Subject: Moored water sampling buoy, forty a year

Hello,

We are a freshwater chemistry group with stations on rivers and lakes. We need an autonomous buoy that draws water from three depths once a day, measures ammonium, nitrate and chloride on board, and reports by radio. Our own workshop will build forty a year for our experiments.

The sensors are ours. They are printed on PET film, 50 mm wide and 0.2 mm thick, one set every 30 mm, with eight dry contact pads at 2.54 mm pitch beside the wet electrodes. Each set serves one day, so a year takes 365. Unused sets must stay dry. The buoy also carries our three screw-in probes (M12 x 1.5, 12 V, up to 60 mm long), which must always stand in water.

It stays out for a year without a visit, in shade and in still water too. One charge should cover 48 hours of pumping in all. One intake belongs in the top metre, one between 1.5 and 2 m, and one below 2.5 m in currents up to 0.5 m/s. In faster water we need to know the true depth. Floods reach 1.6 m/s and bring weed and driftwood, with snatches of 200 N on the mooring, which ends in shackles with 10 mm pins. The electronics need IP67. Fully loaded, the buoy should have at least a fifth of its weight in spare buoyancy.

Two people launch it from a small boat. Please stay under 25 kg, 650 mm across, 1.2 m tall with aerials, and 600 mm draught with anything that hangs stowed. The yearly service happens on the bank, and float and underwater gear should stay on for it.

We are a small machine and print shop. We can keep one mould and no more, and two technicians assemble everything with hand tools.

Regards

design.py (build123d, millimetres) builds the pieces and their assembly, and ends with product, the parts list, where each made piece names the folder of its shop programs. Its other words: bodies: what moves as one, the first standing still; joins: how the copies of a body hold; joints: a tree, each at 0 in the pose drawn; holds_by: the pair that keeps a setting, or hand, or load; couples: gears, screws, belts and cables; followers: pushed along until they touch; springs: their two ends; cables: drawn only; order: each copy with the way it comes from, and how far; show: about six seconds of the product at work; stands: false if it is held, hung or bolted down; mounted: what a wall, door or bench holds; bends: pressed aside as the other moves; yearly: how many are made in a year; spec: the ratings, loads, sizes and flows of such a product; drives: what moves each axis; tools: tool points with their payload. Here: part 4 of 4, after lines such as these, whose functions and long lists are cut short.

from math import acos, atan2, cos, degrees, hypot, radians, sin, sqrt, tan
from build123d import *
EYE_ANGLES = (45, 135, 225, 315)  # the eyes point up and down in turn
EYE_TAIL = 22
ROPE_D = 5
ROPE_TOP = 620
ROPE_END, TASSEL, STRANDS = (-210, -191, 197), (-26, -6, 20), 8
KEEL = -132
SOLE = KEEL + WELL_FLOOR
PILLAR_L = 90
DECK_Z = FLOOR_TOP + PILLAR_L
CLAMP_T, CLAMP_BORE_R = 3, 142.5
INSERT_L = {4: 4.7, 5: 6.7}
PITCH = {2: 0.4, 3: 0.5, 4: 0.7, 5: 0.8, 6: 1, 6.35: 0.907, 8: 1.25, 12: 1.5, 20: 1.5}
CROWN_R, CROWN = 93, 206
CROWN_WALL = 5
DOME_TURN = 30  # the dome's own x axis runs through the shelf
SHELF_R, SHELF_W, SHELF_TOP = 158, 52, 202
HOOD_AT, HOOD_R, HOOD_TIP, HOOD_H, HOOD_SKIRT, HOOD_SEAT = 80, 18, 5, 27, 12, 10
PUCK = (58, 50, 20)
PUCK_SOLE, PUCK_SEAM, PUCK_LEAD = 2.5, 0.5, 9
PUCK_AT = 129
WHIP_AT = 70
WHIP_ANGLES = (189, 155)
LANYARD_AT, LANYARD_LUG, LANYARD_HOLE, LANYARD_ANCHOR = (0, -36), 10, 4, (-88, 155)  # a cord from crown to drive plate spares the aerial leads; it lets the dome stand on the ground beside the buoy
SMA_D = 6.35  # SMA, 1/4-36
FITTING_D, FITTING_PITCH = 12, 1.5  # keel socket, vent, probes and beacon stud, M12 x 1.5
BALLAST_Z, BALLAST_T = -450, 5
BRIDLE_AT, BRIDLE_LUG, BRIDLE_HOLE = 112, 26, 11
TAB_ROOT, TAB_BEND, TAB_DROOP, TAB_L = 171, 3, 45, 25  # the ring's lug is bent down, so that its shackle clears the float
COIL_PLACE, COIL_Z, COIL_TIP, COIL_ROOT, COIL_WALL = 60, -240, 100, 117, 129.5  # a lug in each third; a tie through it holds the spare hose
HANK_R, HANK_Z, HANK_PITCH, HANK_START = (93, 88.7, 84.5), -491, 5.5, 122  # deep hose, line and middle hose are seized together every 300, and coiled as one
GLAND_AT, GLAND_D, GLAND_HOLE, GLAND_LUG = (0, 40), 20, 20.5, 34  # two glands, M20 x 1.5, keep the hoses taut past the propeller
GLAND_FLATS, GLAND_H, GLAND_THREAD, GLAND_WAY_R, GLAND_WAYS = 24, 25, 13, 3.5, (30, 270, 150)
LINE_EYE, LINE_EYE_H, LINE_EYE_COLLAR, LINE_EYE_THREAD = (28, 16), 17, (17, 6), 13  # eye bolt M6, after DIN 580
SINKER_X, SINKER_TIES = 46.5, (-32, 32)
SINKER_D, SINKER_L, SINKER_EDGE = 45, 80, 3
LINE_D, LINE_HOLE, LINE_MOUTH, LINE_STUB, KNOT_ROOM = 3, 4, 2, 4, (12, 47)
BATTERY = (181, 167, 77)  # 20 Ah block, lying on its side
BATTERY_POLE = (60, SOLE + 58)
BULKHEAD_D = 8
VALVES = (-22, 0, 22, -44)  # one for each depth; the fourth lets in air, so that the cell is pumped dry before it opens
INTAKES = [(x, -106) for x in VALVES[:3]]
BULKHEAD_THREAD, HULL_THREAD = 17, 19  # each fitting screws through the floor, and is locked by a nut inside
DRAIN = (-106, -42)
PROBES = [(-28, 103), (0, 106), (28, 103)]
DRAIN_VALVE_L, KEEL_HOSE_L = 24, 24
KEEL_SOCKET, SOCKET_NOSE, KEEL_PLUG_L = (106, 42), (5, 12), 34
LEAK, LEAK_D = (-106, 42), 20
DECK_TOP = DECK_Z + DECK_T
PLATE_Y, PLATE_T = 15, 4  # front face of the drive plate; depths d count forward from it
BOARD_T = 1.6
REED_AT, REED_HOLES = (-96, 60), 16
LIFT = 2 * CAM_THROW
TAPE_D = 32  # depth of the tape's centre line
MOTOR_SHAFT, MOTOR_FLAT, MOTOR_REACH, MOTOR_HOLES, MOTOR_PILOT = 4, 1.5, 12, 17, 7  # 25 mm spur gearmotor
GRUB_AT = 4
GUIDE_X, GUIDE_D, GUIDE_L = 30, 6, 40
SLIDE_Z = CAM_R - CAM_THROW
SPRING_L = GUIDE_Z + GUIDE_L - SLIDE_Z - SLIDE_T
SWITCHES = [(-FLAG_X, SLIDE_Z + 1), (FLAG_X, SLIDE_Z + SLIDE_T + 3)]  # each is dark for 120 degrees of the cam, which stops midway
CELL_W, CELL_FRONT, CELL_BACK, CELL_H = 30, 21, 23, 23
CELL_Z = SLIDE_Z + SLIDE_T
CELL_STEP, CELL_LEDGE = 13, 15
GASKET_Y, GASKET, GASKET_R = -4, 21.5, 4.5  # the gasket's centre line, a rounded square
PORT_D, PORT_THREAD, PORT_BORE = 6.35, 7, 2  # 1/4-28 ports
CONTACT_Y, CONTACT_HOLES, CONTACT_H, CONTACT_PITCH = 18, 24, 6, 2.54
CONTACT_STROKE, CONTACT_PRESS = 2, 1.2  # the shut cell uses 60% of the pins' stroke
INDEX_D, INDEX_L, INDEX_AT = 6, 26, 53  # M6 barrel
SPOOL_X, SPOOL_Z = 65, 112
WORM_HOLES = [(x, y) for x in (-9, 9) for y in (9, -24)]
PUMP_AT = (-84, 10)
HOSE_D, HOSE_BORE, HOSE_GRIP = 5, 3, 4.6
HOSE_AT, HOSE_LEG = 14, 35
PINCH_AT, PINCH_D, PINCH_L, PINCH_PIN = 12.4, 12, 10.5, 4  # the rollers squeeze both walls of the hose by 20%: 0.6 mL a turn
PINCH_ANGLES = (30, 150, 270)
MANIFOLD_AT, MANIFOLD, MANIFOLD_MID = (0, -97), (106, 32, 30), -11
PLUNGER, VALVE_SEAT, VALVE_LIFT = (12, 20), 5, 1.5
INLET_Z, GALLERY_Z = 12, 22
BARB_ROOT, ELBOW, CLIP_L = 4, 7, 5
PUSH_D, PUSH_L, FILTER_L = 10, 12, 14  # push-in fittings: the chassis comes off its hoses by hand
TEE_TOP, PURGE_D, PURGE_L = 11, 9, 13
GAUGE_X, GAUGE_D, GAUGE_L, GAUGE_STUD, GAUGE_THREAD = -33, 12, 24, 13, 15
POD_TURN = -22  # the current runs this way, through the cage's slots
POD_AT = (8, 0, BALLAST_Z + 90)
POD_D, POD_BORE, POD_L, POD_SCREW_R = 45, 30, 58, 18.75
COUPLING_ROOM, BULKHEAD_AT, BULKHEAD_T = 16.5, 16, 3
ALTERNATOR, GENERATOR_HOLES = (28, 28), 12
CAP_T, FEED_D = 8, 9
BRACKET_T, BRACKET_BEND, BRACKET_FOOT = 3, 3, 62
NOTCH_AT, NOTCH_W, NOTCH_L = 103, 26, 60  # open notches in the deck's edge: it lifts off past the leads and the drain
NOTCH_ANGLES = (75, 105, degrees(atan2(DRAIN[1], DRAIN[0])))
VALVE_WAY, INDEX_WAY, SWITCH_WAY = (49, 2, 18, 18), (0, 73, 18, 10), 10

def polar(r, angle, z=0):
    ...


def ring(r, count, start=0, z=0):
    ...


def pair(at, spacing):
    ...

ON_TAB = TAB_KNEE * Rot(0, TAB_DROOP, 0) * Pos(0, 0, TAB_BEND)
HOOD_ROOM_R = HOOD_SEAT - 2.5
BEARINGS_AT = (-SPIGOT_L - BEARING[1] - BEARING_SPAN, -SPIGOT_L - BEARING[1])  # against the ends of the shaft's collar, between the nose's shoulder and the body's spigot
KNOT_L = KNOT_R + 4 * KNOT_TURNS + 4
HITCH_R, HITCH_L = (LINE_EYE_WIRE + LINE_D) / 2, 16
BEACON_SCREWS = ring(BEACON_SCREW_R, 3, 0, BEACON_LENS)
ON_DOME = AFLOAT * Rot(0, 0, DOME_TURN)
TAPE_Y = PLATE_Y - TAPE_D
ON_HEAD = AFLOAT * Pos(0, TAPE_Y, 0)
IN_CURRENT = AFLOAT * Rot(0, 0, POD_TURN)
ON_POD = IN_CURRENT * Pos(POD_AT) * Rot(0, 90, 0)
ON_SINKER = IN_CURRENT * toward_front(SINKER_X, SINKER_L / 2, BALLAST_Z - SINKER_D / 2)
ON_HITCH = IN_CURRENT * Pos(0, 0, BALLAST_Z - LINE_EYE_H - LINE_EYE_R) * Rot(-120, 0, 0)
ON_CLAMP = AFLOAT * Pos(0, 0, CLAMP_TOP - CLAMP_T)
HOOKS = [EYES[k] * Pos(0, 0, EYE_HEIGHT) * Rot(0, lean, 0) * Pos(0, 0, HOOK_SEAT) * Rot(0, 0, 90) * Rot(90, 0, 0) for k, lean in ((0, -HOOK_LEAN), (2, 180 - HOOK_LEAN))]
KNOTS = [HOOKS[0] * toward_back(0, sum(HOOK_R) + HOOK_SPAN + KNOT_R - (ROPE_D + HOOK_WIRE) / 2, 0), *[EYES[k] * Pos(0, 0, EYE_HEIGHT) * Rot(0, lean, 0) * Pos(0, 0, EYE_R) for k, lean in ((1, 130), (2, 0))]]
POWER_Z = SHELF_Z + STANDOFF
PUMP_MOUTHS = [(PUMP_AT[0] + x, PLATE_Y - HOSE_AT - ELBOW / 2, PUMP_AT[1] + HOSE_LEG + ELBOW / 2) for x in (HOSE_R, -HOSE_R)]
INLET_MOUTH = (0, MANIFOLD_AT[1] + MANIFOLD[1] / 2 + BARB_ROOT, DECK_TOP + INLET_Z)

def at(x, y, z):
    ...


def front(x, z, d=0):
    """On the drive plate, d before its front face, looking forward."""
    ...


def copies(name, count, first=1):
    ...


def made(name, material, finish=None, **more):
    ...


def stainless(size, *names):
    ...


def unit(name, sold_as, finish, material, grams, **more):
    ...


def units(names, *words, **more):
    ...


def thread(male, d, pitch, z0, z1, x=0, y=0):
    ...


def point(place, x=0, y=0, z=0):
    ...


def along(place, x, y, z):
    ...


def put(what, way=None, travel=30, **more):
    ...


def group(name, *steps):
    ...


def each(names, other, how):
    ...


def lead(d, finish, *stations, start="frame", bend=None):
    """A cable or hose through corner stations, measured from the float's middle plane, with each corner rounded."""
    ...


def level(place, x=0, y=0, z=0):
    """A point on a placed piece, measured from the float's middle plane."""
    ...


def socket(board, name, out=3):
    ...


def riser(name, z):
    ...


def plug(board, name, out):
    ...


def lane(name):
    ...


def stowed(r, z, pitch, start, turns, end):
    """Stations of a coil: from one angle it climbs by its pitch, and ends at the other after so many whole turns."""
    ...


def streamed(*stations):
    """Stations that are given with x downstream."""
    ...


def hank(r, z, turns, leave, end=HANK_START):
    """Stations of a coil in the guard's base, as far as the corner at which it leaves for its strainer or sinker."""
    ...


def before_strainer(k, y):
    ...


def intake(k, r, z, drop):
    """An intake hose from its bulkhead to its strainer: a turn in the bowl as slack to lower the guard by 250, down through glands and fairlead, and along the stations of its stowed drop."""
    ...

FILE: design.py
def from_below(angle, side, top):
    """A lead's way from under the deck through a notch, and up behind the board deck."""
    x, y, _ = polar(NOTCH_AT + 20, angle)
    return [(x + side, y + 2 - side * cos(radians(angle)), z) for z in (DECK_Z - 20, top)]


def aerial(k, name, z, r):
    """A whip's lead, with a service coil under the crown."""
    x, y, top = level(ON_DOME, *polar(WHIP_AT, WHIP_ANGLES[k], CROWN - CROWN_WALL - 10))
    return lead(2, WIRE, (x, y, top), (x, y, z), *stowed(r, z, -2, DOME_TURN + WHIP_ANGLES[k], 2, 95), (lane(name), 50, 162), *plug("main", name, 21), bend=r)


def pumped(angle):
    """The pump's rotor at that angle, with its rollers rolling on the hose."""
    return {"pump": angle, **{f"roller {k}": round(-angle * (2 * PINCH_AT / PINCH_D + 1)) for k in (1, 2, 3)}}


def sampled(k):
    """Moves and seconds for one valve: the pump draws a sample and blows the intake clear again, or, on the air valve, dries the cell."""
    return [({f"valve {j}": VALVE_LIFT * (j == k) for j in (1, 2, 3, 4)}, 0.1), (pumped(360), 0.5), *([(pumped(0), 0.5)] if k <= len(INTAKES) else [])]


def in_stream(*steps):
    return [{"move": {**move, "turbine": round(360 * sum(s for _, s in steps[:k]))}, "seconds": seconds, "steady": True, **({"light": True} if k == len(steps) else {})} for k, (move, seconds) in enumerate(steps, 1)]


HOSE, WIRE, ROPE, LINE = "blue plastic", "black rubber", "#f0432a plastic", "white plastic"
Z_UP, Z_DOWN, FRONT, BACK, RIGHT, LEFT = [0, 0, 1], [0, 0, -1], [0, -1, 0], [0, 1, 0], [1, 0, 0], [-1, 0, 0]
DOWNSTREAM, UPSTREAM = list(polar(1, POD_TURN)), list(polar(-1, POD_TURN))
ATHWART = [list(polar(side, POD_TURN + 90)) for side in (-1, 1)]
WHITE, PALE, BLACK = "#f4f4f6 paint", "#c4c4c4 plastic", "black plastic"
BEACON = "self-contained solar marker lamp 3.2 V 0.3 W, with its own protected cell"
HOOK = "snap hook 6 x 70 with sprung gate, A4"
CAM_MOTOR = "spur gear motor 25 mm, 12 V 4 W, 300:1"
PUMP_MOTOR = "spur gear motor 25 mm, 12 V 6 W, 30:1"
WORM_MOTOR = "self-locking worm gear motor 12 V 3 W, 500:1"
GENERATOR = "brushless direct-drive alternator 28 mm, 12 V 1 W, 50 rpm a volt, with rectifier"
VALVE = "2/2 solenoid valve 12 V 2 W, normally closed, with flange seals"
CONTACTS = "spring-pin block, 8 gold pins at 2.54, stroke 2"
SENSOR_TAPE = "printed sensor tape on PET film 50 x 0.2, 365 sets at 30 pitch, calibrated by the batch"
RESIN = "two-part polyurethane potting resin, poured"
PUSH_IN = "push-in fitting 1/4-28 with O-ring, for 5 mm hose"
BEACON_PARTS = ["Beacon foot-1", "Beacon body-1", "Beacon board-1", "Beacon lamp-1", "Beacon lens-1", "Beacon solar top-1", *copies("Beacon screw", 3)]
PROBE_PARTS = ["Temperature probe-1", "Oxygen probe-1", "Conductivity probe-1"]
UPPER_EYES, LOWER_EYES = (1, 3), (2, 4)
BARB_THREAD = [thread(True, PORT_D, PITCH[PORT_D], 0, -5.5)]
POLES = [(side * BATTERY_POLE[0], BATTERY[1] / 2 + 4, BATTERY_POLE[1]) for side in (-1, 1)]


def eye_steps(numbers, way, washers):
    away = [-v for v in way]
    some = lambda name: [f"{name}-{k}" for k in numbers]
    return [*[step for k in numbers for step in (group(f"eye {k}", put(f"Eye bolt-{k}"), put(f"Eye nut-{k}", away, 45), put(f"{washers[0]}-{k}", away, 45)), put(f"@eye {k}", way, 80))],
            put(some(washers[1]), away, 50), put(some("Lock nut"), away, 50)]


product = {
    "name": "Autonomous water sampling buoy",
    "yearly": 40,
    "pieces": {
        **made("Hull tube", "PVC", "grey plastic"), **made("Hull floor", "PVC", "grey plastic"), **made("Hull rim", "PVC", "#e6dede plastic"), **made("Clamp ring", "stainless steel 316"),
        **made("Dome ring", "PVC", "grey plastic"), **made("Screw tube", "stainless steel 316"), **made("Sinker", "stainless steel 316"),
        **made("Rim bush", "stainless steel 316"), **made("Rod spacer", "stainless steel 316"), **made("Guard base", "PETG", "#d4d4d8 plastic"), **made("Fairlead", "acetal (POM)", BLACK),
        **made("Dome", "PA12", WHITE), **made("Lead hood", "PA12", WHITE), **made("Guard segment", "PETG", PALE), **made("Guard cage", "PETG", "#d4d4d8 plastic"),
        **made("Float", "HDPE", "#ff4218 plastic"), **made("Float sleeve", "stainless steel 316"), **made("Ballast", "stainless steel 316"), **made("Battery strap", "stainless steel 316"),
        **made("Deck", "aluminium 5052-H32"), **made("Board deck", "aluminium 5052-H32"), **made("Drive plate", "aluminium 5052-H32"), **made("Post", "aluminium 6061-T6"),
        **made("Power board", "FR4", "green plastic"), **made("Main board", "FR4", "green plastic"), **made("Analogue board", "FR4", "green plastic"),
        **made("Cam block", "acetal (POM)", BLACK), **made("Camshaft", "stainless steel 316"), **made("Cam", "acetal (POM)", "white plastic"), **made("Head slide", "aluminium 6061-T6"),
        **made("Head spring", "stainless steel 304"), **made("Flow cell", "acrylic", "clear"), **made("Cell gasket", "foam", WIRE), **made("Backing plate", "acetal (POM)", "white plastic"),
        **made("Cassette case", "PA12", "dark grey paint"), **made("Cassette cover", "acrylic", "clear"), **made("Spool", "acetal (POM)", "white plastic"), **made("Tape guide", "acetal (POM)", "white plastic"),
        **made("Lip", "foam", WIRE), **made("Cover gasket", "foam", WIRE), **made("Hub gasket", "foam", WIRE),

        **made("Supply hub", "aluminium 6061-T6"), **made("Capstan", "aluminium 6061-T6"), **made("Capstan bush", "acetal (POM)", "white plastic"), **made("Cassette pin", "stainless steel 316"),
        **made("Pump housing", "acetal (POM)", BLACK), **made("Pump cover", "acrylic", "clear"), **made("Pump rotor", "aluminium 6061-T6"), **made("Pump roller", "acetal (POM)", "white plastic"),
        **made("Manifold", "acetal (POM)", "white plastic"), **made("Strainer", "stainless steel 316"),
        **made("Pod nose", "acetal (POM)", BLACK), **made("Pod body", "acetal (POM)", BLACK), **made("Pod cap", "acetal (POM)", BLACK), **made("Propeller shaft", "stainless steel 316"), **made("Propeller", "PA12", BLACK), **made("Pod bracket", "stainless steel 316"),
        **stainless("ISO7089 M8", "Eye washer"), **stainless("ISO4032 M8", "Eye nut"), **stainless("ISO7040 M8", "Lock nut"), **stainless("ISO4035 M6", "Index sensor nut"), **stainless("ISO4032 M5", "Stop nut"), **stainless("ISO7040 M5", "Clamp nut", "Guard nut"), **stainless("ISO7089 M5", "Guard washer", "Spacer washer", "Base washer"), **stainless("ROD M5x200", "Tie rod"),
        **stainless("ISO4035 M12x1.5", "Crown nut", "Floor nut"), **stainless("ISO4035 M8", "Bulkhead nut"), **stainless("ISO7040 M6", "Line eye nut"), **stainless("ISO2338 5x12", "Keel dowel"),
        **unit("Backing washer", "wide washer M8, 24 x 2, ISO 7093, A4", "stainless steel", "stainless steel 316", 6.3),
        **unit("Thumb screw", "knurled thumb screw M4 x 16, DIN 464, A2", "stainless steel", "stainless steel 304", 9, threads=[thread(True, 4, 0.7, 0, -16)]),
        **stainless("ISO4762 M5x110", "Dome screw"), **stainless("ISO4762 M5x12", "Cage screw", "Base screw"), **stainless("ISO4762 M5x8", "Strap screw", "Bracket screw"),
        **stainless("ISO4762 M4x10", "Deck screw", "Foot screw", "Lower post screw", "Upper post screw"), **stainless("ISO4762 M4x12", "Cam block screw", "Backing plate screw"),
        **stainless("ISO4762 M4x35", "Manifold screw"), **stainless("ISO4762 M4x30", "Pump screw"), **stainless("ISO4762 M3x6", "Board screw", "Magnetic switch screw"), **stainless("ISO4762 M3x8", "End switch screw"),
        **stainless("ISO4762 M3x10", "Valve screw"), **stainless("ISO4762 M3x20", "Cap screw"), **stainless("ISO4762 M3x50", "Nose screw"), **stainless("ISO4762 M2x6", "Generator screw"), **stainless("ISO4762 M2x12", "Contact screw"),
        **stainless("ISO10642 M3x8", "Motor screw"), **stainless("ISO10642 M3x16", "Flow cell screw"), **stainless("ISO10642 M4x12", "Cassette pin screw"), **stainless("ISO10642 M5x12", "Ballast screw"), **stainless("ISO10642 M5x16", "Supply hub screw"),
        **stainless("ISO4026 M3x5", "Camshaft set screw"), **stainless("ISO4026 M3x12", "Rotor set screw"), **stainless("ISO4026 M4x5", "Capstan set screw"), **stainless("ISO4026 M4x10", "Cam set screw"), **stainless("TAPPING 2.9x13", "Cassette screw"),
        **stainless("ISO2338 3x10", "Pump dowel", "Head dowel"), **stainless("ISO2338 4x20", "Dome dowel"), **stainless("ISO2338 3x16", "Drive dog"), **stainless("ISO2338 4x18", "Roller pin"), **unit("Propeller pin", "grooved pin 2 x 20, ISO 8740, A4", "stainless steel", "stainless steel 316", 0.5),
        **stainless("CLINCH M4", "Deck nut", "Pump nut"), **stainless("STANDOFF M3x12", "Standoff"), **stainless("BEARING 626", "Bearing outer ring", "Bearing inner ring"),
        **units(("Dome insert", "Rod insert", "Strap insert", "Cage insert", "Ballast insert"), "knurled heat-set insert M5 x 6.7 for a 6.4 hole, A4", "stainless steel", "stainless steel 316", 0.9, threads=[thread(False, 5, 0.8, 0, -INSERT_L[5])]),
        **unit("Pillar insert", "knurled heat-set insert M4 x 4.7 for a 5.6 hole", "brass", "brass C360", 0.6, threads=[thread(False, 4, 0.7, 0, -INSERT_L[4])]),
        "Dome seal": {"bought": "ORING 285x3.5", "material": "rubber EPDM"}, "Pod seal": {"bought": "ORING 27x1.5", "material": "rubber EPDM"}, "Beacon seal": {"bought": "ORING 20x2.5", "material": "rubber EPDM"},
        **unit("Hood potting", RESIN, BLACK, "resin", 3), **unit("Ring potting", RESIN, BLACK, "resin", 25), **unit("Strap pad", "self-adhesive foam tape 30 x 3, 170 long", WIRE, "foam", 2),
        **units(("Bulkhead clip", "Keel clip", "Pump clip", "Strainer clip"), "ear clamp for 5 mm hose", "stainless steel", "stainless steel 316", 0.5),
        **unit("Float plug", "spin-weld plug 19 mm", "#ff4218 plastic", "HDPE", 2.5), **units(("Coil tie", "Hank tie"), "releasable cable tie 7.6 x 150", BLACK, "PA6", 1.5, flexible=True),
        **units(("Sinker tie", "Strainer tie"), "releasable cable tie 7.6 x 250", BLACK, "PA6", 2.5, flexible=True), **unit("Clamp pad", "self-adhesive EPDM sponge strip 6 x 5, 1030 long", WIRE, "foam", 5),
        **units(("Sinker line", "Line knot"), "braided polyester twine 3 mm, knotted end", LINE, "twine", 0.6),
        **unit("Line eye", "eye bolt M6 x 13 with collar, A4", "stainless steel", "stainless steel 316", 28, threads=[thread(True, 6, 1, 0, -LINE_EYE_THREAD)]),
        **unit("Float filling", "expandable polystyrene resin beads, poured and steamed to 25 g/L", "white plastic", "foam", 250),
        **unit("Deck pillar", "hexagon spacer M4 x 90, male and female", "brass", "brass C360", 31, threads=[thread(True, 4, 0.7, 0, -6), thread(False, 4, 0.7, PILLAR_L, PILLAR_L - 10)]),
        **unit("Eye bolt", "long-shank eye bolt M8 x 100, A4-80", "stainless steel", "stainless steel 316", 66, threads=[thread(True, 8, 1.25, -EYE_TAIL, 30)]),
        **unit("Snap hook", HOOK, "stainless steel", "stainless steel 316", 22), **unit("Hook gate", HOOK, "stainless steel", "stainless steel 316", 10),
        **unit("Rope knot", "braided polyester twine 5 mm, knotted end", ROPE, "twine", 5),
        **unit("Whip", "whip antenna 370 mm, 700 to 2700 MHz, SMA", BLACK, "TPE", 65, threads=[thread(False, SMA_D, 0.706, 0, 9)]),
        **unit("Aerial socket", "SMA bulkhead socket with O-ring in its flange", "brass", "brass C360", 7, threads=[thread(True, SMA_D, 0.706, 0, 14)]),
        **unit("Aerial nut", "panel nut 1/4-36 for SMA", "brass", "brass C360", 0.4, threads=[thread(False, SMA_D, 0.706, 0, 1.6)]),
        **unit("Satellite puck", "self-adhesive GNSS antenna 3.3 V", "#1c1e28 plastic", "ASA", 70),
        **unit("Vent", "membrane vent M12 x 1.5 with sealing ring", "white plastic", "PA6", 4, threads=[thread(True, FITTING_D, FITTING_PITCH, 0, -12)]),
        **unit("Beacon foot", BEACON, "#18181a plastic", "PC", 90, threads=[thread(True, FITTING_D, FITTING_PITCH, 0, -14)]), **unit("Beacon body", BEACON, "#b4b8c4 plastic", "PC", 170),
        **unit("Beacon board", BEACON, "#5fa878 plastic", "FR4", 20), **unit("Beacon lamp", BEACON, "#74747a plastic", "PC", 35), **unit("Beacon solar top", BEACON, "#161c34 plastic", "glass", 20),
        **unit("Beacon lens", BEACON, "clear", "PC", 100, threads=[thread(False, 2, 0.4, z, z - 5, x, y) for x, y, z in BEACON_SCREWS]),
        **unit("Beacon screw", BEACON, "stainless steel", "stainless steel 304", 0.2, threads=[thread(True, 2, 0.4, 0, -4)]),
        **unit("Hose bulkhead", "bulkhead barb M8 for 3 mm hose, with bonded seal", "stainless steel", "stainless steel 316", 10, threads=[thread(True, BULKHEAD_D, 1.25, 0, -BULKHEAD_THREAD)]),
        **unit("Drain valve", "bulkhead check valve M8 for 3 mm hose, EPDM duckbill, with bonded seal", "stainless steel", "stainless steel 316", 22, threads=[thread(True, BULKHEAD_D, 1.25, 0, -BULKHEAD_THREAD)]),
        **unit("Keel socket", "underwater bulkhead socket, 2 poles 3 A, M12 x 1.5 with O-ring, IP68", "stainless steel", "stainless steel 316", 28,
               threads=[thread(True, FITTING_D, FITTING_PITCH, 0, -HULL_THREAD), thread(True, FITTING_D, 1, SOCKET_NOSE[0], sum(SOCKET_NOSE))]),
        **unit("Keel plug", "underwater plug, 2 poles 3 A, with locking sleeve, IP68", BLACK, "acetal (POM)", 6, threads=[thread(False, FITTING_D, 1, 0, SOCKET_NOSE[1])]),
        **{key: value for name, what in (("Temperature probe", "temperature"), ("Oxygen probe", "optical oxygen"), ("Conductivity probe", "conductivity"))
           for key, value in unit(name, f"{what} probe 12 V 0.2 W, RS-485, M12 x 1.5 with bonded seal", "stainless steel", "stainless steel 316", 55, threads=[thread(True, FITTING_D, FITTING_PITCH, 0, -HULL_THREAD)]).items()},
        **unit("Hose gland", "cable gland M20 x 1.5, long thread, with a seal for 3 x 5 mm", "grey plastic", "PA6", 12, threads=[thread(True, GLAND_D, PITCH[GLAND_D], 0, -GLAND_THREAD)]),
        **unit("Gland nut", "lock nut for a cable gland, M20 x 1.5", "grey plastic", "PA6", 2, threads=[thread(False, GLAND_D, PITCH[GLAND_D], 0, 6)]),
        **unit("Pressure sensor", "media-isolated pressure sensor 3.3 V, 0 to 2 bar absolute, I2C, 1/4-28 with O-ring", "stainless steel", "stainless steel 316", 14, threads=[thread(True, PORT_D, PITCH[PORT_D], 0, -GAUGE_STUD)]),
        **unit("Leak sensor", "water leak sensor 3.3 V", "white plastic", "ABS", 6), **unit("Cassette dryer", "silica gel sachet 25 g", "white plastic", "fabric", 26),
        **unit("Battery", "LiFePO4 battery 12.8 V 20 Ah with protection circuit and thermistor", "#30343a plastic", "ABS", 2500),
        **unit("Hull dryer", "refillable canister 46 x 86 with 100 g of silica gel, M4 stud", "white plastic", "PC", 125, threads=[thread(True, 4, 0.7, 0, -7)]),
        **unit("Magnetic switch", "sealed reed switch 0.5 A, normally closed, flange mount", BLACK, "PBT-GF30", 4),
        **unit("Cam motor", CAM_MOTOR, "zinc steel", "mild steel S235", 98, threads=[thread(False, 3, 0.5, 0, -6, x) for x, _ in pair((0, 0), MOTOR_HOLES)]), **unit("Cam motor shaft", CAM_MOTOR, "steel", "steel C45", 2),
        **unit("Pump motor", PUMP_MOTOR, "zinc steel", "mild steel S235", 90, threads=[thread(False, 3, 0.5, 0, -6, x) for x, _ in pair((0, 0), MOTOR_HOLES)]), **unit("Pump motor shaft", PUMP_MOTOR, "steel", "steel C45", 2),
        **unit("Take-up motor", WORM_MOTOR, "zinc steel", "zinc", 160, threads=[thread(False, 3, 0.5, 0, -6, x, y) for x, y in WORM_HOLES]), **unit("Take-up motor shaft", WORM_MOTOR, "steel", "steel C45", 4),
        **unit("Generator", GENERATOR, "zinc steel", "mild steel S235", 65, threads=[thread(False, 2, 0.4, 0, -6, x) for x, _ in pair((0, 0), GENERATOR_HOLES)]), **unit("Generator shaft", GENERATOR, "steel", "steel C45", 2),
        **unit("Guide pin", "shoulder screw 6 x 40, M5, ISO 7379, A2", "stainless steel", "stainless steel 304", 13, threads=[thread(True, 5, 0.8, 0, -9.5)]),
        **unit("Slide bush", "oiled sintered bronze bush 6 x 10 x 20", "bronze", "sintered bronze", 7),
        **unit("Contact block", CONTACTS, BLACK, "PBT-GF30", 2), **unit("Contact pins", CONTACTS, "gold", "brass C360", 1),
        **unit("End switch", "slotted optical end switch 3.3 V", BLACK, "PC", 1.5), **unit("Index sensor", "reflective optical sensor 3.3 V, M6 barrel", "stainless steel", "stainless steel 304", 2, threads=[thread(True, INDEX_D, 1, 0, INDEX_L)]),
        **unit("Fresh roll", SENSOR_TAPE, "#2f9fd0 plastic", "PET", 122), **unit("Spent roll", SENSOR_TAPE, "#2f9fd0 plastic", "PET", 33), **unit("Sensor tape", SENSOR_TAPE, "#2f9fd0 plastic", "PET", 8, flexible=True),
        **unit("Pump hose", "silicone pump hose 3 x 5", "#f0e6c8 rubber", "silicone", 2, tube=HOSE_D), **unit("Intake hose", "polyurethane hose 3 x 5, lower end", HOSE, "TPU", 1, tube=HOSE_D),
        **unit("Keel hose", "polyurethane hose 3 x 5, upper end", HOSE, "TPU", 0.4, tube=HOSE_D),
        **unit("Pump elbow", "elbow, barb for 3 mm hose to push-in for 5 mm", "white plastic", "PP", 1.5), **units(("Cell fitting", "Inlet fitting", "Outlet fitting"), PUSH_IN, "white plastic", "PP", 1.5, threads=BARB_THREAD),
        **unit("Pump tee", "tee, barb for 3 mm hose, push-in for 5 mm and a 1/4-28 port", "white plastic", "PP", 2,
               threads=[{"male": False, "d": PORT_D, "pitch": PITCH[PORT_D], "from": [0, TEE_TOP, 0], "to": [0, TEE_TOP - PORT_THREAD, 0]}]),
        **unit("Purge valve", "air inlet check valve 1/4-28 with filter and O-ring, opens at 0.02 bar", "white plastic", "PP", 1, threads=BARB_THREAD),
        **unit("Air filter", "water-repellent air filter 1/4-28 with O-ring", "white plastic", "PP", 1, threads=BARB_THREAD), **unit("Gallery plug", "self-sealing plug 1/4-28", "white plastic", "PP", 0.4, threads=BARB_THREAD),
        **unit("Strainer barb", "self-sealing barb 1/4-28 for 3 mm hose", "white plastic", "PP", 0.4, threads=BARB_THREAD),
        **unit("Strainer mesh", "inlet filter 20 x 36, woven mesh of 0.1 mm, 1/4-28, A4", "stainless steel", "stainless steel 316", 12, threads=BARB_THREAD),
        **unit("Valve", VALVE, BLACK, "PPS-GF40", 30), **unit("Valve plunger", VALVE, "stainless steel", "stainless steel 430", 8),
        **{key: value for name, grams in (("Riser hose", 2.3), ("Supply hose", 2.6), ("Suction hose", 2.3), ("Drain hose", 3)) for key, value in unit(name, "polyurethane hose 3 x 5", HOSE, "TPU", grams, tube=HOSE_D).items()},
        **unit("Plate grommet", "rubber grommet for an 18 mm hole in 4 mm sheet", WIRE, "rubber EPDM", 0.9), **unit("Small grommet", "oval rubber grommet for an 18 x 10 slot in 4 mm sheet", WIRE, "rubber EPDM", 0.6),
        **unit("Deck edging", "rubber edging for 3 mm sheet, 70 long", WIRE, "rubber EPDM", 1),
        **unit("Feedthrough", "rubber cable feedthrough for 3 mm cable", WIRE, "rubber EPDM", 1), **unit("Shaft seal", "double-lip radial shaft seal 6 x 16 x 7", WIRE, "rubber NBR", 2),
        **unit("Coupling", "elastic push-on coupling 11 x 16 for 4 mm D shafts", "#30b0b8 plastic", "TPU", 2),
    },
    "bodies": {
        "frame": ["Hull tube-1"],
        "take-up": ["Take-up motor shaft-1", "Capstan-1", "Capstan set screw-1", "Drive dog-1", "Spool-2", "Spent roll-1"],
        "supply": ["Spool-1", "Fresh roll-1"],
        "cam": ["Cam motor shaft-1", "Camshaft-1", "Camshaft set screw-1", "Cam-1", "Cam set screw-1"],
        "head": ["Head slide-1", "Slide bush-1", "Flow cell-1", *copies("Flow cell screw", 2), "Cell gasket-1", *copies("Cell fitting", 2), "Contact block-1", *copies("Contact screw", 2)],
        "contacts": ["Contact pins-1"],
        "pump": ["Pump motor shaft-1", "Pump rotor-1", "Rotor set screw-1", *copies("Roller pin", 3)],
        **{f"roller {k}": [f"Pump roller-{k}"] for k in (1, 2, 3)},
        **{f"valve {k}": [f"Valve plunger-{k}"] for k in (1, 2, 3, 4)},
        "turbine": ["Propeller-1", "Propeller pin-1", "Propeller shaft-1", *copies("Bearing inner ring", 2), "Coupling-1", "Generator shaft-1"],
    },
    # Set screws, motor screws, dome screws, base screws and tie rods go in with medium thread-locker; the cam's set screw, in acetal, has a nylon patch.
    # Dome screws and clamp nuts take 1.5 N m; their inserts are set flush, so that bushes and washers bear on metal.
    # The guard nuts draw the flange against the keel, a quarter turn past snug, before the stop nuts are run down on it.
    "joins": [
        *each(copies("Dome insert", 8), "Dome ring-1", "press"), *each(["Dome-1", "Dome ring-1"], "Ring potting-1", "glue"), ["Dome dowel-1", "Hull rim-1", "press"],
        *each(copies("Rim bush", 8), "Hull rim-1", "glue"), *each(copies("Screw tube", 8), copies("Rim bush", 8), "glue"), *each(copies("Keel dowel", 6), "Hull floor-1", "press"), ["Clamp pad-1", "Clamp ring-1", "glue"],
        ["Float plug-1", "Float-1", "weld"], *each(["Hull floor-1", "Hull rim-1"], "Hull tube-1", "glue"), *each(copies("Rod insert", 6), "Hull rim-1", "press"),
        *each([*copies("Strap insert", 2), *copies("Pillar insert", 4)], "Hull floor-1", "press"), ["Leak sensor-1", "Hull floor-1", "glue"], *each(copies("Cage insert", 6), sorted(2 * copies("Guard segment", 3)), "press"),
        *each(copies("Ballast insert", 6), "Guard cage-1", "press"), *each(copies("Deck nut", 7), "Deck-1", "press"), *each(copies("Standoff", 4), "Board deck-1", "press"),
        *each([*copies("Standoff", 8, 5), *copies("Pump nut", 2), *copies("Pump dowel", 2), *copies("Head dowel", 4), "Capstan bush-1"], "Drive plate-1", "press"),
        *each(["Satellite puck-1", "Lead hood-1"], "Dome-1", "glue"), *each(copies("Snap hook", 2), ["Eye bolt-1", "Eye bolt-3"], "linked"), *each(copies("Rope knot", 3), ["Snap hook-1", "Eye bolt-2", "Eye bolt-3"], "tie"),
        ["Slide bush-1", "Head slide-1", "press"], ["Cell gasket-1", "Flow cell-1", "glue"], ["Strap pad-1", "Battery strap-1", "glue"], ["Hood potting-1", "Lead hood-1", "glue"],
        *each(copies("Hub gasket", 2), "Cassette case-1", "glue"), ["Drive dog-1", "Capstan-1", "press"], *each(["Fresh roll-1", "Spent roll-1"], copies("Spool", 2), "linked"),
        *each(copies("Roller pin", 3), "Pump rotor-1", "press"), ["Pump housing-1", "Pump hose-1", "press"],
        # Every barb has its ear clamp; the other hose ends are held by the collets of push-in fittings.
        *each(["Pump elbow-1", "Pump tee-1"], "Pump hose-1", "crimp"), *each(copies("Riser hose", 3), copies("Hose bulkhead", 3), "crimp"), *each(copies("Keel hose", 3), copies("Hose bulkhead", 3), "crimp"),
        ["Drain valve-1", "Drain hose-1", "crimp"], *each(copies("Intake hose", 3), copies("Strainer barb", 3), "crimp"), *each(copies("Pump clip", 2), "Pump hose-1", "crimp"),
        *each(copies("Bulkhead clip", 4), [*copies("Riser hose", 3), "Drain hose-1"], "crimp"), *each(copies("Keel clip", 3), copies("Keel hose", 3), "crimp"), *each(copies("Strainer clip", 3), copies("Intake hose", 3), "crimp"),
        *each([*copies("Riser hose", 3), "Supply hose-1", "Suction hose-1", "Drain hose-1"], [*copies("Inlet fitting", 3), "Outlet fitting-1", "Pump elbow-1", "Pump tee-1"], "clamp"),
        *each(copies("Deck edging", 3), "Deck-1", "snap"), *each(["Plate grommet-1", "Small grommet-1"], "Drive plate-1", "snap"),
        *each(copies("Coil tie", 3), copies("Guard segment", 3), "tie"), *each(copies("Hank tie", 3), "Guard base-1", "tie"), ["Sinker line-1", "Sinker-1", "tie"], ["Line knot-1", "Line eye-1", "tie"],
        *each([*copies("Sinker tie", 2), "Strainer tie-1"], "Ballast-1", "tie"), *each(copies("Sinker tie", 2), "Sinker-1", "tie"), *each(3 * ["Strainer tie-1"], copies("Strainer", 3), "tie"),
        *each(["Shaft seal-1", *copies("Bearing outer ring", 2)], "Pod nose-1", "press"), ["Feedthrough-1", "Pod cap-1", "press"],
        *each([*copies("Bearing inner ring", 2), "Propeller pin-1", "Coupling-1"], "Propeller shaft-1", "press"), ["Generator shaft-1", "Coupling-1", "press"],
        *each(["Beacon foot-1", "Beacon board-1", "Beacon lens-1"], "Beacon body-1", "glue"), ["Beacon lamp-1", "Beacon board-1", "glue"], ["Beacon solar top-1", "Beacon lens-1", "glue"],
    ],
    "joints": [
        {"name": "take-up", "type": "hinge", "on": "frame", "moves": "take-up", "at": point(front(SPOOL_X, SPOOL_Z, TAPE_D)), "axis": FRONT},
        {"name": "supply", "type": "hinge", "on": "frame", "moves": "supply", "at": point(front(-SPOOL_X, SPOOL_Z, TAPE_D)), "axis": FRONT, "holds_by": ["Lip-1", "Spool-1"]},
        {"name": "cam", "type": "hinge", "on": "frame", "moves": "cam", "at": point(front(0, 0, TAPE_D)), "axis": FRONT},
        {"name": "head", "type": "slide", "on": "frame", "moves": "head", "at": point(ON_HEAD, z=SLIDE_Z), "axis": Z_UP, "range": [0, LIFT]},
        {"name": "contacts", "type": "slide", "on": "head", "moves": "contacts", "at": point(ON_HEAD, 0, CONTACT_Y, CELL_Z + CELL_LEDGE), "axis": Z_UP, "range": [-CONTACT_STROKE, 0]},
        {"name": "pump", "type": "hinge", "on": "frame", "moves": "pump", "at": point(front(*PUMP_AT, GRUB_AT)), "axis": BACK},  # forward, it draws from the cell
        *[{"name": f"roller {k + 1}", "type": "hinge", "on": "pump", "moves": f"roller {k + 1}", "at": point(front(*PUMP_AT), *polar(PINCH_AT, a, HOSE_AT)), "axis": BACK} for k, a in enumerate(PINCH_ANGLES)],
        *[{"name": f"valve {k + 1}", "type": "slide", "on": "frame", "moves": f"valve {k + 1}", "at": point(at(x, MANIFOLD_AT[1], DECK_TOP + MANIFOLD[2] + VALVE_SEAT)), "axis": Z_UP, "range": [0, VALVE_LIFT]} for k, x in enumerate(VALVES)],
        {"name": "turbine", "type": "hinge", "on": "frame", "moves": "turbine", "at": point(ON_POD, z=BEARINGS_AT[1]), "axis": UPSTREAM},
    ],
    "couples": [{"follows": "supply", "drive": "take-up", "between": ["Fresh roll-1", "Spent roll-1"], "belt": "Sensor tape-1"}],
    "followers": [{"joint": "head", "between": ["Head slide-1", "Cam-1"], "toward": -1}, {"joint": "contacts", "between": ["Contact pins-1", "Sensor tape-1"], "toward": 1}],
    "bends": [["Cell gasket-1", "Sensor tape-1"],  # the sponge gives as the cell shuts on the tape
              ["Supply hose-1", "Cell fitting-1"], ["Suction hose-1", "Cell fitting-2"]],  # both hoses are held in these fittings' collets and follow the head
    "springs": [{"copy": f"Head spring-{k + 1}", "from": ["head", point(ON_HEAD, x, 0, CELL_Z)], "to": ["frame", point(ON_HEAD, x, 0, CELL_Z + SPRING_L)]} for k, x in enumerate((-GUIDE_X, GUIDE_X))],
    "drives": [
        {"joint": "take-up", "by": ["Take-up motor-1", "Take-up motor shaft-1"], "rated": 0.5, "peak": 1.5, "speed": 30},
        {"joint": "cam", "by": ["Cam motor-1", "Cam motor shaft-1"], "rated": 0.4, "peak": 0.9, "speed": 90},
        {"joint": "pump", "by": ["Pump motor-1", "Pump motor shaft-1"], "rated": 0.12, "peak": 0.4, "speed": 900},
        *[{"joint": f"valve {k}", "by": [f"Valve-{k}", f"Valve plunger-{k}"], "rated": 2, "peak": 4, "speed": 100} for k in (1, 2, 3, 4)],
    ],
    "tools": [{"on": "Flow cell-1", "at": point(ON_HEAD, 0, GASKET_Y, CELL_Z + CELL_H), "payload_kg": 4}],
    # Rails
    #   BATT   12.8 V, 3.15 A: battery, through the fuse on the power board, which is left out in store. It is charged ashore through the charger's socket, the only three-way JST XH aboard.
    #          The generator sees half the stream's speed in the guard. It tops the battery up through the boost charger from 1 m/s (2.8 V, 140 rpm), with about 0.2 W at 1.6 m/s.
    #          While the controller enables the drives, the charger is off, and the generator's unloaded voltage tells it the current's speed.
    #   DRIVE  12.8 V, 2.5 A: BATT through a MOSFET that the magnetic switch and the controller must both allow. A 25 x 10 magnet held to the hull's rim cuts all drives and shuts the valves.
    #          The switch has a JST PH plug, and motors, valves and generator have JST XH, so that none of them fits its socket.
    #   3V3    3.3 V, 1 A: step-down converter on the power board, through the harness to the main board's controller, clock and radios.
    #   SENSE  3.3 V, 60 mA: 3V3 through a MOSFET, on for ten minutes a day: optical sensors, analogue board and puck.
    #   Asleep the buoy draws 0.1 mA, and a day's work takes 0.35 Wh. With self-discharge a year takes 205 of the battery's 256 Wh, in still water too.
    # Loads and inputs
    #   Take-up, cam and pump motors (limited to 1.3, 1.5 and 2 A, one at a time): a DRV8871 each on the power board, two-core leads. The worm holds the tape; there are no brakes.
    #   Four valves (0.17 A): a MOSFET and a flyback diode each on the power board, two-core leads.
    #   End switches, index sensor and leak sensor: inputs of the main board. Pressure sensor: its I2C bus and 3V3, four-core lead on the only JST ZH plug aboard.
    #   Three probes (47 mA in all): the main board's RS-485 bus, biased and behind a TVS array, and switched BATT behind a resettable fuse of 125 mA, four-core leads on JST PH plugs.
    #   Tape electrodes: spring pins, flat lead on a two-row JST PHD plug, buffers and two 24-bit converters on the analogue board, SPI on one-row JST PH plugs to the main board.
    #   Whips and puck: coaxial leads to the cellular modem, the LoRa radio and the satellite receiver. The beacon has its own cell.
    #   Generator: two-core lead to the keel plug, and from the keel socket to the power board. All leads from under the deck unplug from above.
    "cables": [
        lead(3, "red rubber", POLES[1], (60, 106, POLES[1][2]), *from_below(NOTCH_ANGLES[0], 0, 82), (70, 79, 82), (70, 79, POWER_Z + BOARD_T + 3)),
        lead(3, WIRE, POLES[0], (-60, 97, POLES[0][2]), (-48, 97, -56), (10, 97, -56), *from_below(NOTCH_ANGLES[0], -5, 78), (70, 83, 78), (70, 83, POWER_Z + BOARD_T + 3)),
        lead(3, WIRE, level(ON_POD, z=BULKHEAD_AT + BULKHEAD_T + ALTERNATOR[1]), level(ON_POD, z=POD_L + CAP_T + BRACKET_T + 1), polar(92, POD_TURN, POD_AT[2]), polar(94, -4, -346), polar(70, 12, -336), polar(70, 12, -252), polar(68, 45, -232), *stowed(81, COIL_Z + 10, 3, 50, 0, 330),
             polar(66, 0, -215), polar(90, 20, -198), (*KEEL_SOCKET, -195), (*KEEL_SOCKET, KEEL - SOCKET_NOSE[0] - KEEL_PLUG_L), bend=81),
        lead(3, WIRE, (*KEEL_SOCKET, KEEL + HULL_THREAD + 6), (*KEEL_SOCKET, -90), (98, 82, -86), (84, 96, -82), *from_below(NOTCH_ANGLES[0], 5, 88), *plug("power", "generator", 34)),
        lead(2.5, WIRE, (0, PLATE_Y + PLATE_T + 56, 0), (0, 90, 0), (3, 90, 28), *riser("cam", 28)),
        lead(2.5, WIRE, (PUMP_AT[0], PLATE_Y + PLATE_T + 52, PUMP_AT[1]), (PUMP_AT[0], 84, PUMP_AT[1]), (-40, 84, 20), (-6, 66, 32), *riser("pump", 32)),
        lead(2.5, WIRE, (SPOOL_X, PLATE_Y + PLATE_T + 12.5, SPOOL_Z - 62), (SPOOL_X, PLATE_Y + PLATE_T + 12.5, 32), *riser("take-up", 32)),
        *[lead(2.5, WIRE, (x, MANIFOLD_AT[1] + 8, z), (x, -72, z), (VALVE_WAY[0] + dx, -56, VALVE_WAY[1] + dz), (VALVE_WAY[0] + dx, 28, VALVE_WAY[1] + dz), *riser(f"valve {k + 1}", 22 - 3 * k))
          for k, (x, z, dx, dz) in enumerate(zip(VALVES, (18, 15, 12, 21), (-2.5, 2.5, 2.5, -2.5), (-2.5, 2.5, -2.5, 2.5)))],
        lead(2.5, WIRE, (REED_AT[0] + 14, REED_AT[1] + 7.5, 46.5), (-75, REED_AT[1] + 7.5, 46.5), (-48, 68, 74), *plug("power", "switch", 20)),
        lead(4, "grey plastic", socket("power", "harness"), socket("power", "harness", 61), *plug("main", "harness", 26)),
        *[lead(3, WIRE, (x, y, KEEL + HULL_THREAD + 6), (x, y, -88), *from_below(NOTCH_ANGLES[1], 4 * k - 2, 86), *plug("main", f"probe {k + 1}", 60)) for k, (x, y) in enumerate(PROBES)],
        lead(2, WIRE, (*LEAK, SOLE + 18), (*LEAK, -90), (-98, 82, -86), (-84, 96, -82), *from_below(NOTCH_ANGLES[1], -6, 86), *plug("main", "leak", 60)),
        lead(2, WIRE, (SWITCHES[0][0], PLATE_Y, SWITCHES[0][1]), (SWITCHES[0][0], 30, SWITCHES[0][1]), (lane("open"), 45, 24), *plug("main", "open", 16.4)),
        lead(2, WIRE, (SWITCHES[1][0], PLATE_Y, SWITCHES[1][1]), (SWITCHES[1][0], 28, SWITCHES[1][1]), (-14, 28, SWITCHES[1][1]), (lane("shut"), 45, 32), *plug("main", "shut", 16.4)),
        lead(2, WIRE, (0, PLATE_Y - INDEX_AT + INDEX_D / 2, INDEX_WAY[1]), (0, 26, INDEX_WAY[1]), (-4, 52, 88), *plug("main", "index", 28)),
        lead(2, "grey plastic", level(ON_HEAD, CONTACT_HOLES / 2 + 2.5, CONTACT_Y, CELL_Z + CELL_LEDGE + 3), (44, TAPE_Y + CONTACT_Y, 34), (44, -26, 34), *plug("analogue", "head", 31), start="head"),
        lead(3, "grey plastic", *plug("analogue", "link", 24)[::-1], (127, -18, 24), (124, 34, 24), (100, 52, 90), (60, 56, 144), *plug("main", "analogue", 27)),
        lead(2.5, WIRE, (GAUGE_X, MANIFOLD_AT[1] + MANIFOLD[1] / 2 + GAUGE_L, DECK_TOP + GALLERY_Z), (GAUGE_X, -45, DECK_TOP + GALLERY_Z), *[(VALVE_WAY[0], y, VALVE_WAY[1] - 5.5) for y in (-45, 46)],
             (20, 46, 16), (lane("pressure"), 46, 16), *plug("main", "pressure", 17.4)),
        # The lanyard is 1.1 m long, and the three aerial leads 1.4 to 1.5 m; all are coiled under the crown.
        aerial(0, "cellular", 177, 77), aerial(1, "radio", 182, 82),
        lead(2.5, WIRE, level(ON_DOME, PUCK_AT - PUCK[0] / 2, 0, SHELF_TOP + PUCK_LEAD), *[level(ON_DOME, HOOD_AT + x, 0, SHELF_TOP + PUCK_LEAD) for x in (HOOD_ROOM_R + 0.5, 0)], level(ON_DOME, HOOD_AT, 0, CROWN - CROWN_WALL),
             level(ON_DOME, HOOD_AT, 0, 186), *stowed(62, 186, -2.5, 30, 3, 75), (lane("satellite"), 46, 168), *plug("main", "satellite", 17), bend=62),
        lead(2, LINE, *[level(ON_DOME, x, LANYARD_AT[1], CROWN - CROWN_WALL - LANYARD_LUG / 2) for x in (0, 16)], *stowed(46, 188, -2, 315, 3, 90), (-50, 34, 172), (LANYARD_ANCHOR[0], 40, LANYARD_ANCHOR[1]),
             *[(LANYARD_ANCHOR[0], y, LANYARD_ANCHOR[1]) for y in (PLATE_Y + PLATE_T, PLATE_Y)], bend=46),
        # Stowed under the ballast: three intakes for 0.65, 1.65 and 2.95 m, and the sinker's line.
        # The sinker holds the deepest at 2.9 m in a current of 0.5 m/s, at 2.4 m in 1 m/s and at 1.8 m in a flood of 1.6 m/s; the controller logs each intake's depth from the pressure at which it bubbles.
        intake(0, 81, COIL_Z + 15, [(-8, 79, HANK_Z + 6), before_strainer(0, 72)]), intake(1, 87, COIL_Z + HOSE_D, hank(HANK_R[2], HANK_Z + 4, 2, before_strainer(1, 78))),
        intake(2, 92.5, COIL_Z, hank(HANK_R[0], HANK_Z, 4, before_strainer(2, 85))),
        lead(LINE_D, LINE, level(ON_HITCH, z=HITCH_L), level(ON_HITCH, z=HITCH_L + 10), *streamed(*hank(HANK_R[1], HANK_Z, 4, (SINKER_X, -75, BALLAST_Z - SINKER_D / 2 + LINE_D), 302)),
             level(ON_SINKER, z=SINKER_L + 4 * LINE_STUB), level(ON_SINKER, z=SINKER_L + LINE_STUB), bend=HANK_R[1]),
        lead(ROPE_D, ROPE, level(KNOTS[0], z=KNOT_L), level(KNOTS[0], z=KNOT_L + 14), (65, 184, ROPE_TOP), bend=60),
        lead(ROPE_D, ROPE, level(KNOTS[1], z=KNOT_L), level(KNOTS[1], z=KNOT_L + 10), polar(286, EYE_ANGLES[1], 0), (-230, 193, ROPE_TOP)),
        lead(ROPE_D, ROPE, level(KNOTS[2], z=KNOT_L), level(KNOTS[2], z=KNOT_L + 20), (-135, -176, ROPE_TOP), bend=60),
        lead(ROPE_D, ROPE, level(KNOTS[2], z=KNOT_L), (-188, -186, 178), ROPE_END),
        *[lead(3, ROPE, ROPE_END, Vector(ROPE_END) + Vector(TASSEL) + Plane((0, 0, 0), z_dir=TASSEL).from_local_coords(spread)) for spread in ring(10, STRANDS)],
    ],
    "order": [
        put("Hull floor-1"), put([*copies("Strap insert", 2), *copies("Pillar insert", 4)], Z_UP), put(copies("Keel dowel", 6), Z_DOWN), put("Hull tube-1", Z_UP),
        group("rim", put("Hull rim-1"), put([*copies("Rod insert", 6), *copies("Rim bush", 8)], Z_DOWN), put(copies("Screw tube", 8), Z_DOWN), put("Dome dowel-1", Z_UP)), put("@rim", Z_UP),
        put([*copies("Hose bulkhead", 3), "Drain valve-1", *PROBE_PARTS, "Keel socket-1"], Z_DOWN), put([*copies("Bulkhead nut", 4), *copies("Floor nut", 4), *copies("Deck pillar", 4), "Leak sensor-1"], Z_UP, 230),
        put("Battery-1", Z_UP, 230), group("strap", put("Battery strap-1"), put("Strap pad-1", Z_DOWN, 80)), put("@strap", Z_UP, 230), put(copies("Strap screw", 2), Z_UP, 230),
        group("chassis",
              put("Deck-1"), put(copies("Deck nut", 7), Z_DOWN), put(copies("Deck edging", 3), Z_UP),
              group("drive plate", put("Drive plate-1"), put([*copies("Standoff", 4, 5), *copies("Pump dowel", 2), *copies("Head dowel", 4), "Capstan bush-1", "Plate grommet-1", "Small grommet-1"], FRONT), put([*copies("Standoff", 4, 9), *copies("Pump nut", 2)], BACK, 50)),
              put("@drive plate", Z_UP), put(copies("Foot screw", 4), Z_UP, 200),
              put(["Cam motor-1", "Cam motor shaft-1"], BACK, 130), put(["Pump motor-1", "Pump motor shaft-1"], BACK, 130), put(["Take-up motor-1", "Take-up motor shaft-1"], BACK, 130), put(copies("Motor screw", 8), FRONT, 160),
              group("cam unit", put("Cam block-1"), put("Cam-1", Z_UP), put("Camshaft-1", BACK, 60), put("Cam set screw-1", Z_DOWN)),
              put("@cam unit", FRONT, 160), put(copies("Cam block screw", 2), BACK, 130), put("Camshaft set screw-1", Z_UP, 170),
              put(copies("End switch", 2), FRONT, 160), put(copies("End switch screw", 4), FRONT, 160),

              group("head", put("Head slide-1"), put("Slide bush-1", Z_UP), put("Flow cell-1", Z_UP), put(copies("Flow cell screw", 2), Z_DOWN), put("Cell gasket-1", Z_UP), put(copies("Cell fitting", 2), FRONT),
                    put(["Contact block-1", "Contact pins-1"], Z_UP), put(copies("Contact screw", 2), Z_UP)),
              put("@head", Z_UP, 160), put(copies("Head spring", 2), Z_UP, 160), put(copies("Guide pin", 2), Z_UP, 170),
              group("backing plate", put("Backing plate-1"), put("Index sensor-1", Z_UP), put("Index sensor nut-1", Z_UP)), put("@backing plate", FRONT, 160), put(copies("Backing plate screw", 2), BACK, 130),
              group("rotor", put("Pump rotor-1"), put(copies("Roller pin", 3), FRONT)), put("@rotor", FRONT, 160), put("Rotor set screw-1", Z_UP, 160),
              put("Pump housing-1", FRONT, 160), put(copies("Pump roller", 3), FRONT, 160),
              put("Pump hose-1", in_place="threaded"), put(copies("Pump clip", 2), Z_UP, 130), put(["Pump elbow-1", "Pump tee-1"], Z_UP, 130), put("Purge valve-1", Z_UP, 130), put("Pump cover-1", FRONT, 160), put(copies("Pump screw", 2), FRONT, 160),
              group("capstan", put("Capstan-1"), put("Drive dog-1", RIGHT)), put("@capstan", FRONT, 160), put("Capstan set screw-1", Z_UP, 60),
              put(["Supply hub-1", *copies("Cassette pin", 2)], FRONT, 160), put(["Supply hub screw-1", *copies("Cassette pin screw", 2)], BACK, 130),
              put("Analogue board-1", FRONT, 160), put(copies("Board screw", 4, 9), FRONT, 160), put("Main board-1", BACK, 130), put(copies("Board screw", 4, 5), BACK, 130),
              group("valves", put("Manifold-1"), put("Pressure sensor-1", BACK), put([*copies("Inlet fitting", 3), "Air filter-1"], BACK), put("Outlet fitting-1", RIGHT), put("Gallery plug-1", LEFT),
                    *[put([f"Valve-{k}", f"Valve plunger-{k}"], Z_UP) for k in (1, 2, 3, 4)], put(copies("Valve screw", 8), Z_UP, 50)),
              put("@valves", Z_UP, 210), put(copies("Manifold screw", 2), Z_UP, 200), put(["Supply hose-1", "Suction hose-1"], in_place="threaded"),
              put(copies("Post", 4), Z_UP, 200), put(copies("Lower post screw", 4), Z_DOWN),
              group("board deck", put("Board deck-1"), put(copies("Standoff", 4), Z_DOWN), put("Magnetic switch-1", Z_UP), put(copies("Magnetic switch screw", 2), Z_UP)),
              put("@board deck", Z_UP, 160), put(copies("Upper post screw", 4), Z_UP, 140), put("Power board-1", Z_UP, 130), put(copies("Board screw", 4), Z_UP, 130)),
        put("@chassis", Z_UP, 150), put(copies("Deck screw", 4), Z_UP, 210),
        put([*copies("Riser hose", 3), "Drain hose-1"], in_place="threaded"), put(copies("Bulkhead clip", 4), in_place="threaded"),
        group("float", put("Float-1"), put("Float filling-1", in_place="poured"), put("Float plug-1", Z_DOWN), put(copies("Float sleeve", 4), Z_UP, 60),
              *eye_steps(UPPER_EYES, Z_UP, ("Eye washer", "Backing washer")), *eye_steps(LOWER_EYES, Z_DOWN, ("Backing washer", "Eye washer"))),
        put("@float", Z_DOWN, 320), put(copies("Tie rod", 6), Z_DOWN, 260), put(copies("Spacer washer", 6), Z_DOWN, 260), put(copies("Rod spacer", 6), Z_DOWN, 260),
        group("clamp", put("Clamp ring-1"), put("Clamp pad-1", Z_UP)), put("@clamp", Z_DOWN, 160), put(copies("Clamp nut", 6), Z_DOWN, 160), put(copies("Stop nut", 6), Z_DOWN, 80),
        # The guard stands 250 below the keel, on the slack of its coils, while the intakes are clipped on and the generator is plugged in.
        put([*copies("Keel hose", 3), "Keel plug-1"], Z_DOWN), put(copies("Keel clip", 3), Z_DOWN),
        group("guard",
              put("Ballast-1"), put("Line eye-1", Z_DOWN), put(["Line eye nut-1", "Hose gland-2"], Z_UP), put("Fairlead-1", Z_DOWN, 40),
              group("generator", put("Pod body-1"), put(["Generator-1", "Generator shaft-1"], DOWNSTREAM, 80), put(copies("Generator screw", 2), UPSTREAM), put("Coupling-1", UPSTREAM), put("Pod seal-1", UPSTREAM),
                    group("nose", put("Pod nose-1"),
                          group("shaft", put("Propeller shaft-1"), put(["Bearing outer ring-1", "Bearing inner ring-1"], UPSTREAM, 50), put(["Bearing outer ring-2", "Bearing inner ring-2"], DOWNSTREAM)),
                          put("@shaft", DOWNSTREAM, 80), put("Shaft seal-1", UPSTREAM, 40)),
                    put("@nose", UPSTREAM), put(copies("Nose screw", 4), UPSTREAM, 70), put("Propeller-1", UPSTREAM), put("Propeller pin-1", Z_DOWN, 90),
                    group("cap", put("Pod cap-1"), put("Pod seal-2", UPSTREAM), put("Feedthrough-1", DOWNSTREAM)), put("@cap", DOWNSTREAM), put("Pod bracket-1", DOWNSTREAM, 80), put(copies("Cap screw", 4), DOWNSTREAM)),
              put("@generator", Z_UP, 40), put(copies("Bracket screw", 2), Z_UP, 30),
              group("cage", put("Guard cage-1"), put(copies("Ballast insert", 6), Z_DOWN), put("Hose gland-1", Z_UP), put("Gland nut-1", Z_DOWN, 150),
                    *[step for k in (1, 2, 3) for step in (group(f"third {k}", put(f"Guard segment-{k}"), put(copies("Cage insert", 2, 2 * k - 1), Z_DOWN), put(f"Coil tie-{k}", in_place="tied")), put(f"@third {k}", Z_UP, 40))],
                    put(copies("Cage screw", 6), Z_DOWN, 150)),
              put("@cage", Z_UP, 180), put(copies("Ballast screw", 6), Z_DOWN, 50), put("Guard base-1", Z_DOWN, 40), put(copies("Base washer", 3), Z_DOWN, 60), put(copies("Base screw", 3), Z_DOWN, 60)),
        put("@guard", Z_DOWN, 90), put(copies("Guard washer", 6), Z_DOWN, 370), put(copies("Guard nut", 6), Z_DOWN, 370),
        # The drop line is rigged and stowed from below, on the finished guard, and is paid out the same way.
        *[step for k in (1, 3, 2) for step in (group(f"intake {k}", put(f"Strainer-{k}"), put(f"Strainer mesh-{k}", ATHWART[0]), put(f"Strainer barb-{k}", ATHWART[1]), put(f"Intake hose-{k}", ATHWART[1]), put(f"Strainer clip-{k}", ATHWART[1])),
                                               put(f"@intake {k}", Z_DOWN, 60))],
        group("sinker", put("Sinker-1"), put("Sinker line-1", in_place="tied")), put("@sinker", Z_DOWN, 60), put(["Line knot-1", "Strainer tie-1", *copies("Sinker tie", 2), *copies("Hank tie", 3)], in_place="tied"),
        # Cassette and dome go on last, and come off first for service; float and guard stay where they are.
        group("cassette", put("Cassette case-1"), put(copies("Hub gasket", 2), BACK), put(copies("Spool", 2), FRONT, 70), put(copies("Tape guide", 2), FRONT, 70), put(["Fresh roll-1", "Spent roll-1", "Sensor tape-1"], in_place="wound"),
              put([*copies("Lip", 3), "Cassette dryer-1"], FRONT, 70), put(copies("Lip", 2, 4), FRONT, 70), put("Cover gasket-1", FRONT), put("Cassette cover-1", FRONT), put(copies("Cassette screw", 4), FRONT)),
        put("Hull dryer-1", Z_UP, 200), put("@cassette", path=[[0, -64, 0], [0, 0, 130]]), put(copies("Thumb screw", 2), path=[[0, -20, 0], [0, 0, 100]]),
        group("dome", put("Dome-1"), group("ring", put("Dome ring-1"), put(copies("Dome insert", 8), Z_DOWN)), put("@ring", Z_DOWN), put("Ring potting-1", in_place="poured"),
              put(copies("Aerial socket", 2), Z_DOWN, 170), put([*copies("Aerial nut", 2), "Beacon seal-1", "Vent-1"], Z_UP, 50), put(BEACON_PARTS, Z_UP, 60), put(copies("Crown nut", 2), Z_DOWN, 170),
              put(copies("Whip", 2), Z_UP, 180), put(["Satellite puck-1", "Lead hood-1"], Z_UP, 180), put("Hood potting-1", in_place="poured")),
        put("Dome seal-1", Z_UP, 130), put("@dome", Z_UP, 130), put(copies("Dome screw", 8), Z_DOWN, 260),
        *[step for k, hook in enumerate(HOOKS, 1) for step in (put(f"Snap hook-{k}", path=[along(hook, 0, -10, 0), along(hook, -45, 0, 0)]), put(f"Hook gate-{k}", along(hook, 0, 0, -1), 20))],
        put(copies("Rope knot", 3), in_place="tied"),
    ],
    # One day's work: fresh sensors, shut the cell, sample each depth and blow it clear, pump the cell dry through the air valve, open it, report
    "show": in_stream(({"take-up": 72}, 1), ({"cam": 180}, 1), *[step for k in (1, 2, 3, 4) for step in sampled(k)], ({"valve 4": 0}, 0.1), ({"cam": 360}, 1)),
    "stands": False,
    "mounted": copies("Eye bolt", 3),  # it hangs on ropes from these eyes while it is lowered, and then floats
    "spec": {
        "grams": 16500,
        "volts": 12.8, "ip": 67, "run_hours": 48,
        "work": [{"drive": "cam", "by": "motor", "out": "head", "travel": LIFT, "newtons": 40, "rated": 400}],
        "loads": [
            {"on": "Ballast-1", "newtons": 200}, {"on": "Guard cage-1", "newtons": 110, "way": DOWNSTREAM},  # a snatch on the ropes, and a current of 1.6 m/s
            # a snatch on either leg of the bridle, whose ring rides 600 upstream
            {"on": "Clamp ring-1", "newtons": 200, "way": along(IN_CURRENT, -0.94, 0, -0.34), "at": point(ON_CLAMP * ON_TAB, TAB_L + BRIDLE_HOLE / 2, 0, CLAMP_T / 2)},
            {"on": "Ballast-1", "newtons": 200, "way": along(IN_CURRENT, -0.9, 0, 0.44), "at": point(IN_CURRENT, -BRIDLE_AT - BRIDLE_HOLE / 2, 0, BALLAST_Z + BALLAST_T / 2)},
            {"on": "Eye bolt-4", "newtons": 40, "way": DOWNSTREAM},  # a light line in 0.6 m/s, with its snatch
        ],
        "flows": [  # from each intake and the air filter through its valve and the shut cell to the pump, and from the pump to the drain
            *[{"of": "water", "bar": 0.5, "in": point(at(x, y, KEEL - BARB_ROOT - KEEL_HOSE_L + 2)), "out": point(at(*PUMP_MOUTHS[0])), "bore": 1.5,
               "open": {"cam": 180, f"valve {k}": VALVE_LIFT}, "shut": {"cam": 180, f"valve {k}": 0}} for k, (x, y) in enumerate(INTAKES, 1)],
            {"of": "air", "bar": 0.3, "in": point(at(VALVES[3], *INLET_MOUTH[1:]), y=FILTER_L - BARB_ROOT - 2), "out": point(at(*PUMP_MOUTHS[0])), "bore": 1.5,
             "open": {"cam": 180, "valve 4": VALVE_LIFT}, "shut": {"cam": 180, "valve 4": 0}},
            {"of": "water", "bar": 2, "in": point(at(*PUMP_MOUTHS[1])), "out": point(at(*DRAIN, KEEL - DRAIN_VALVE_L + 2)), "bore": 1.5},  # what the pump gives against a blocked drain
        ],
    },
}
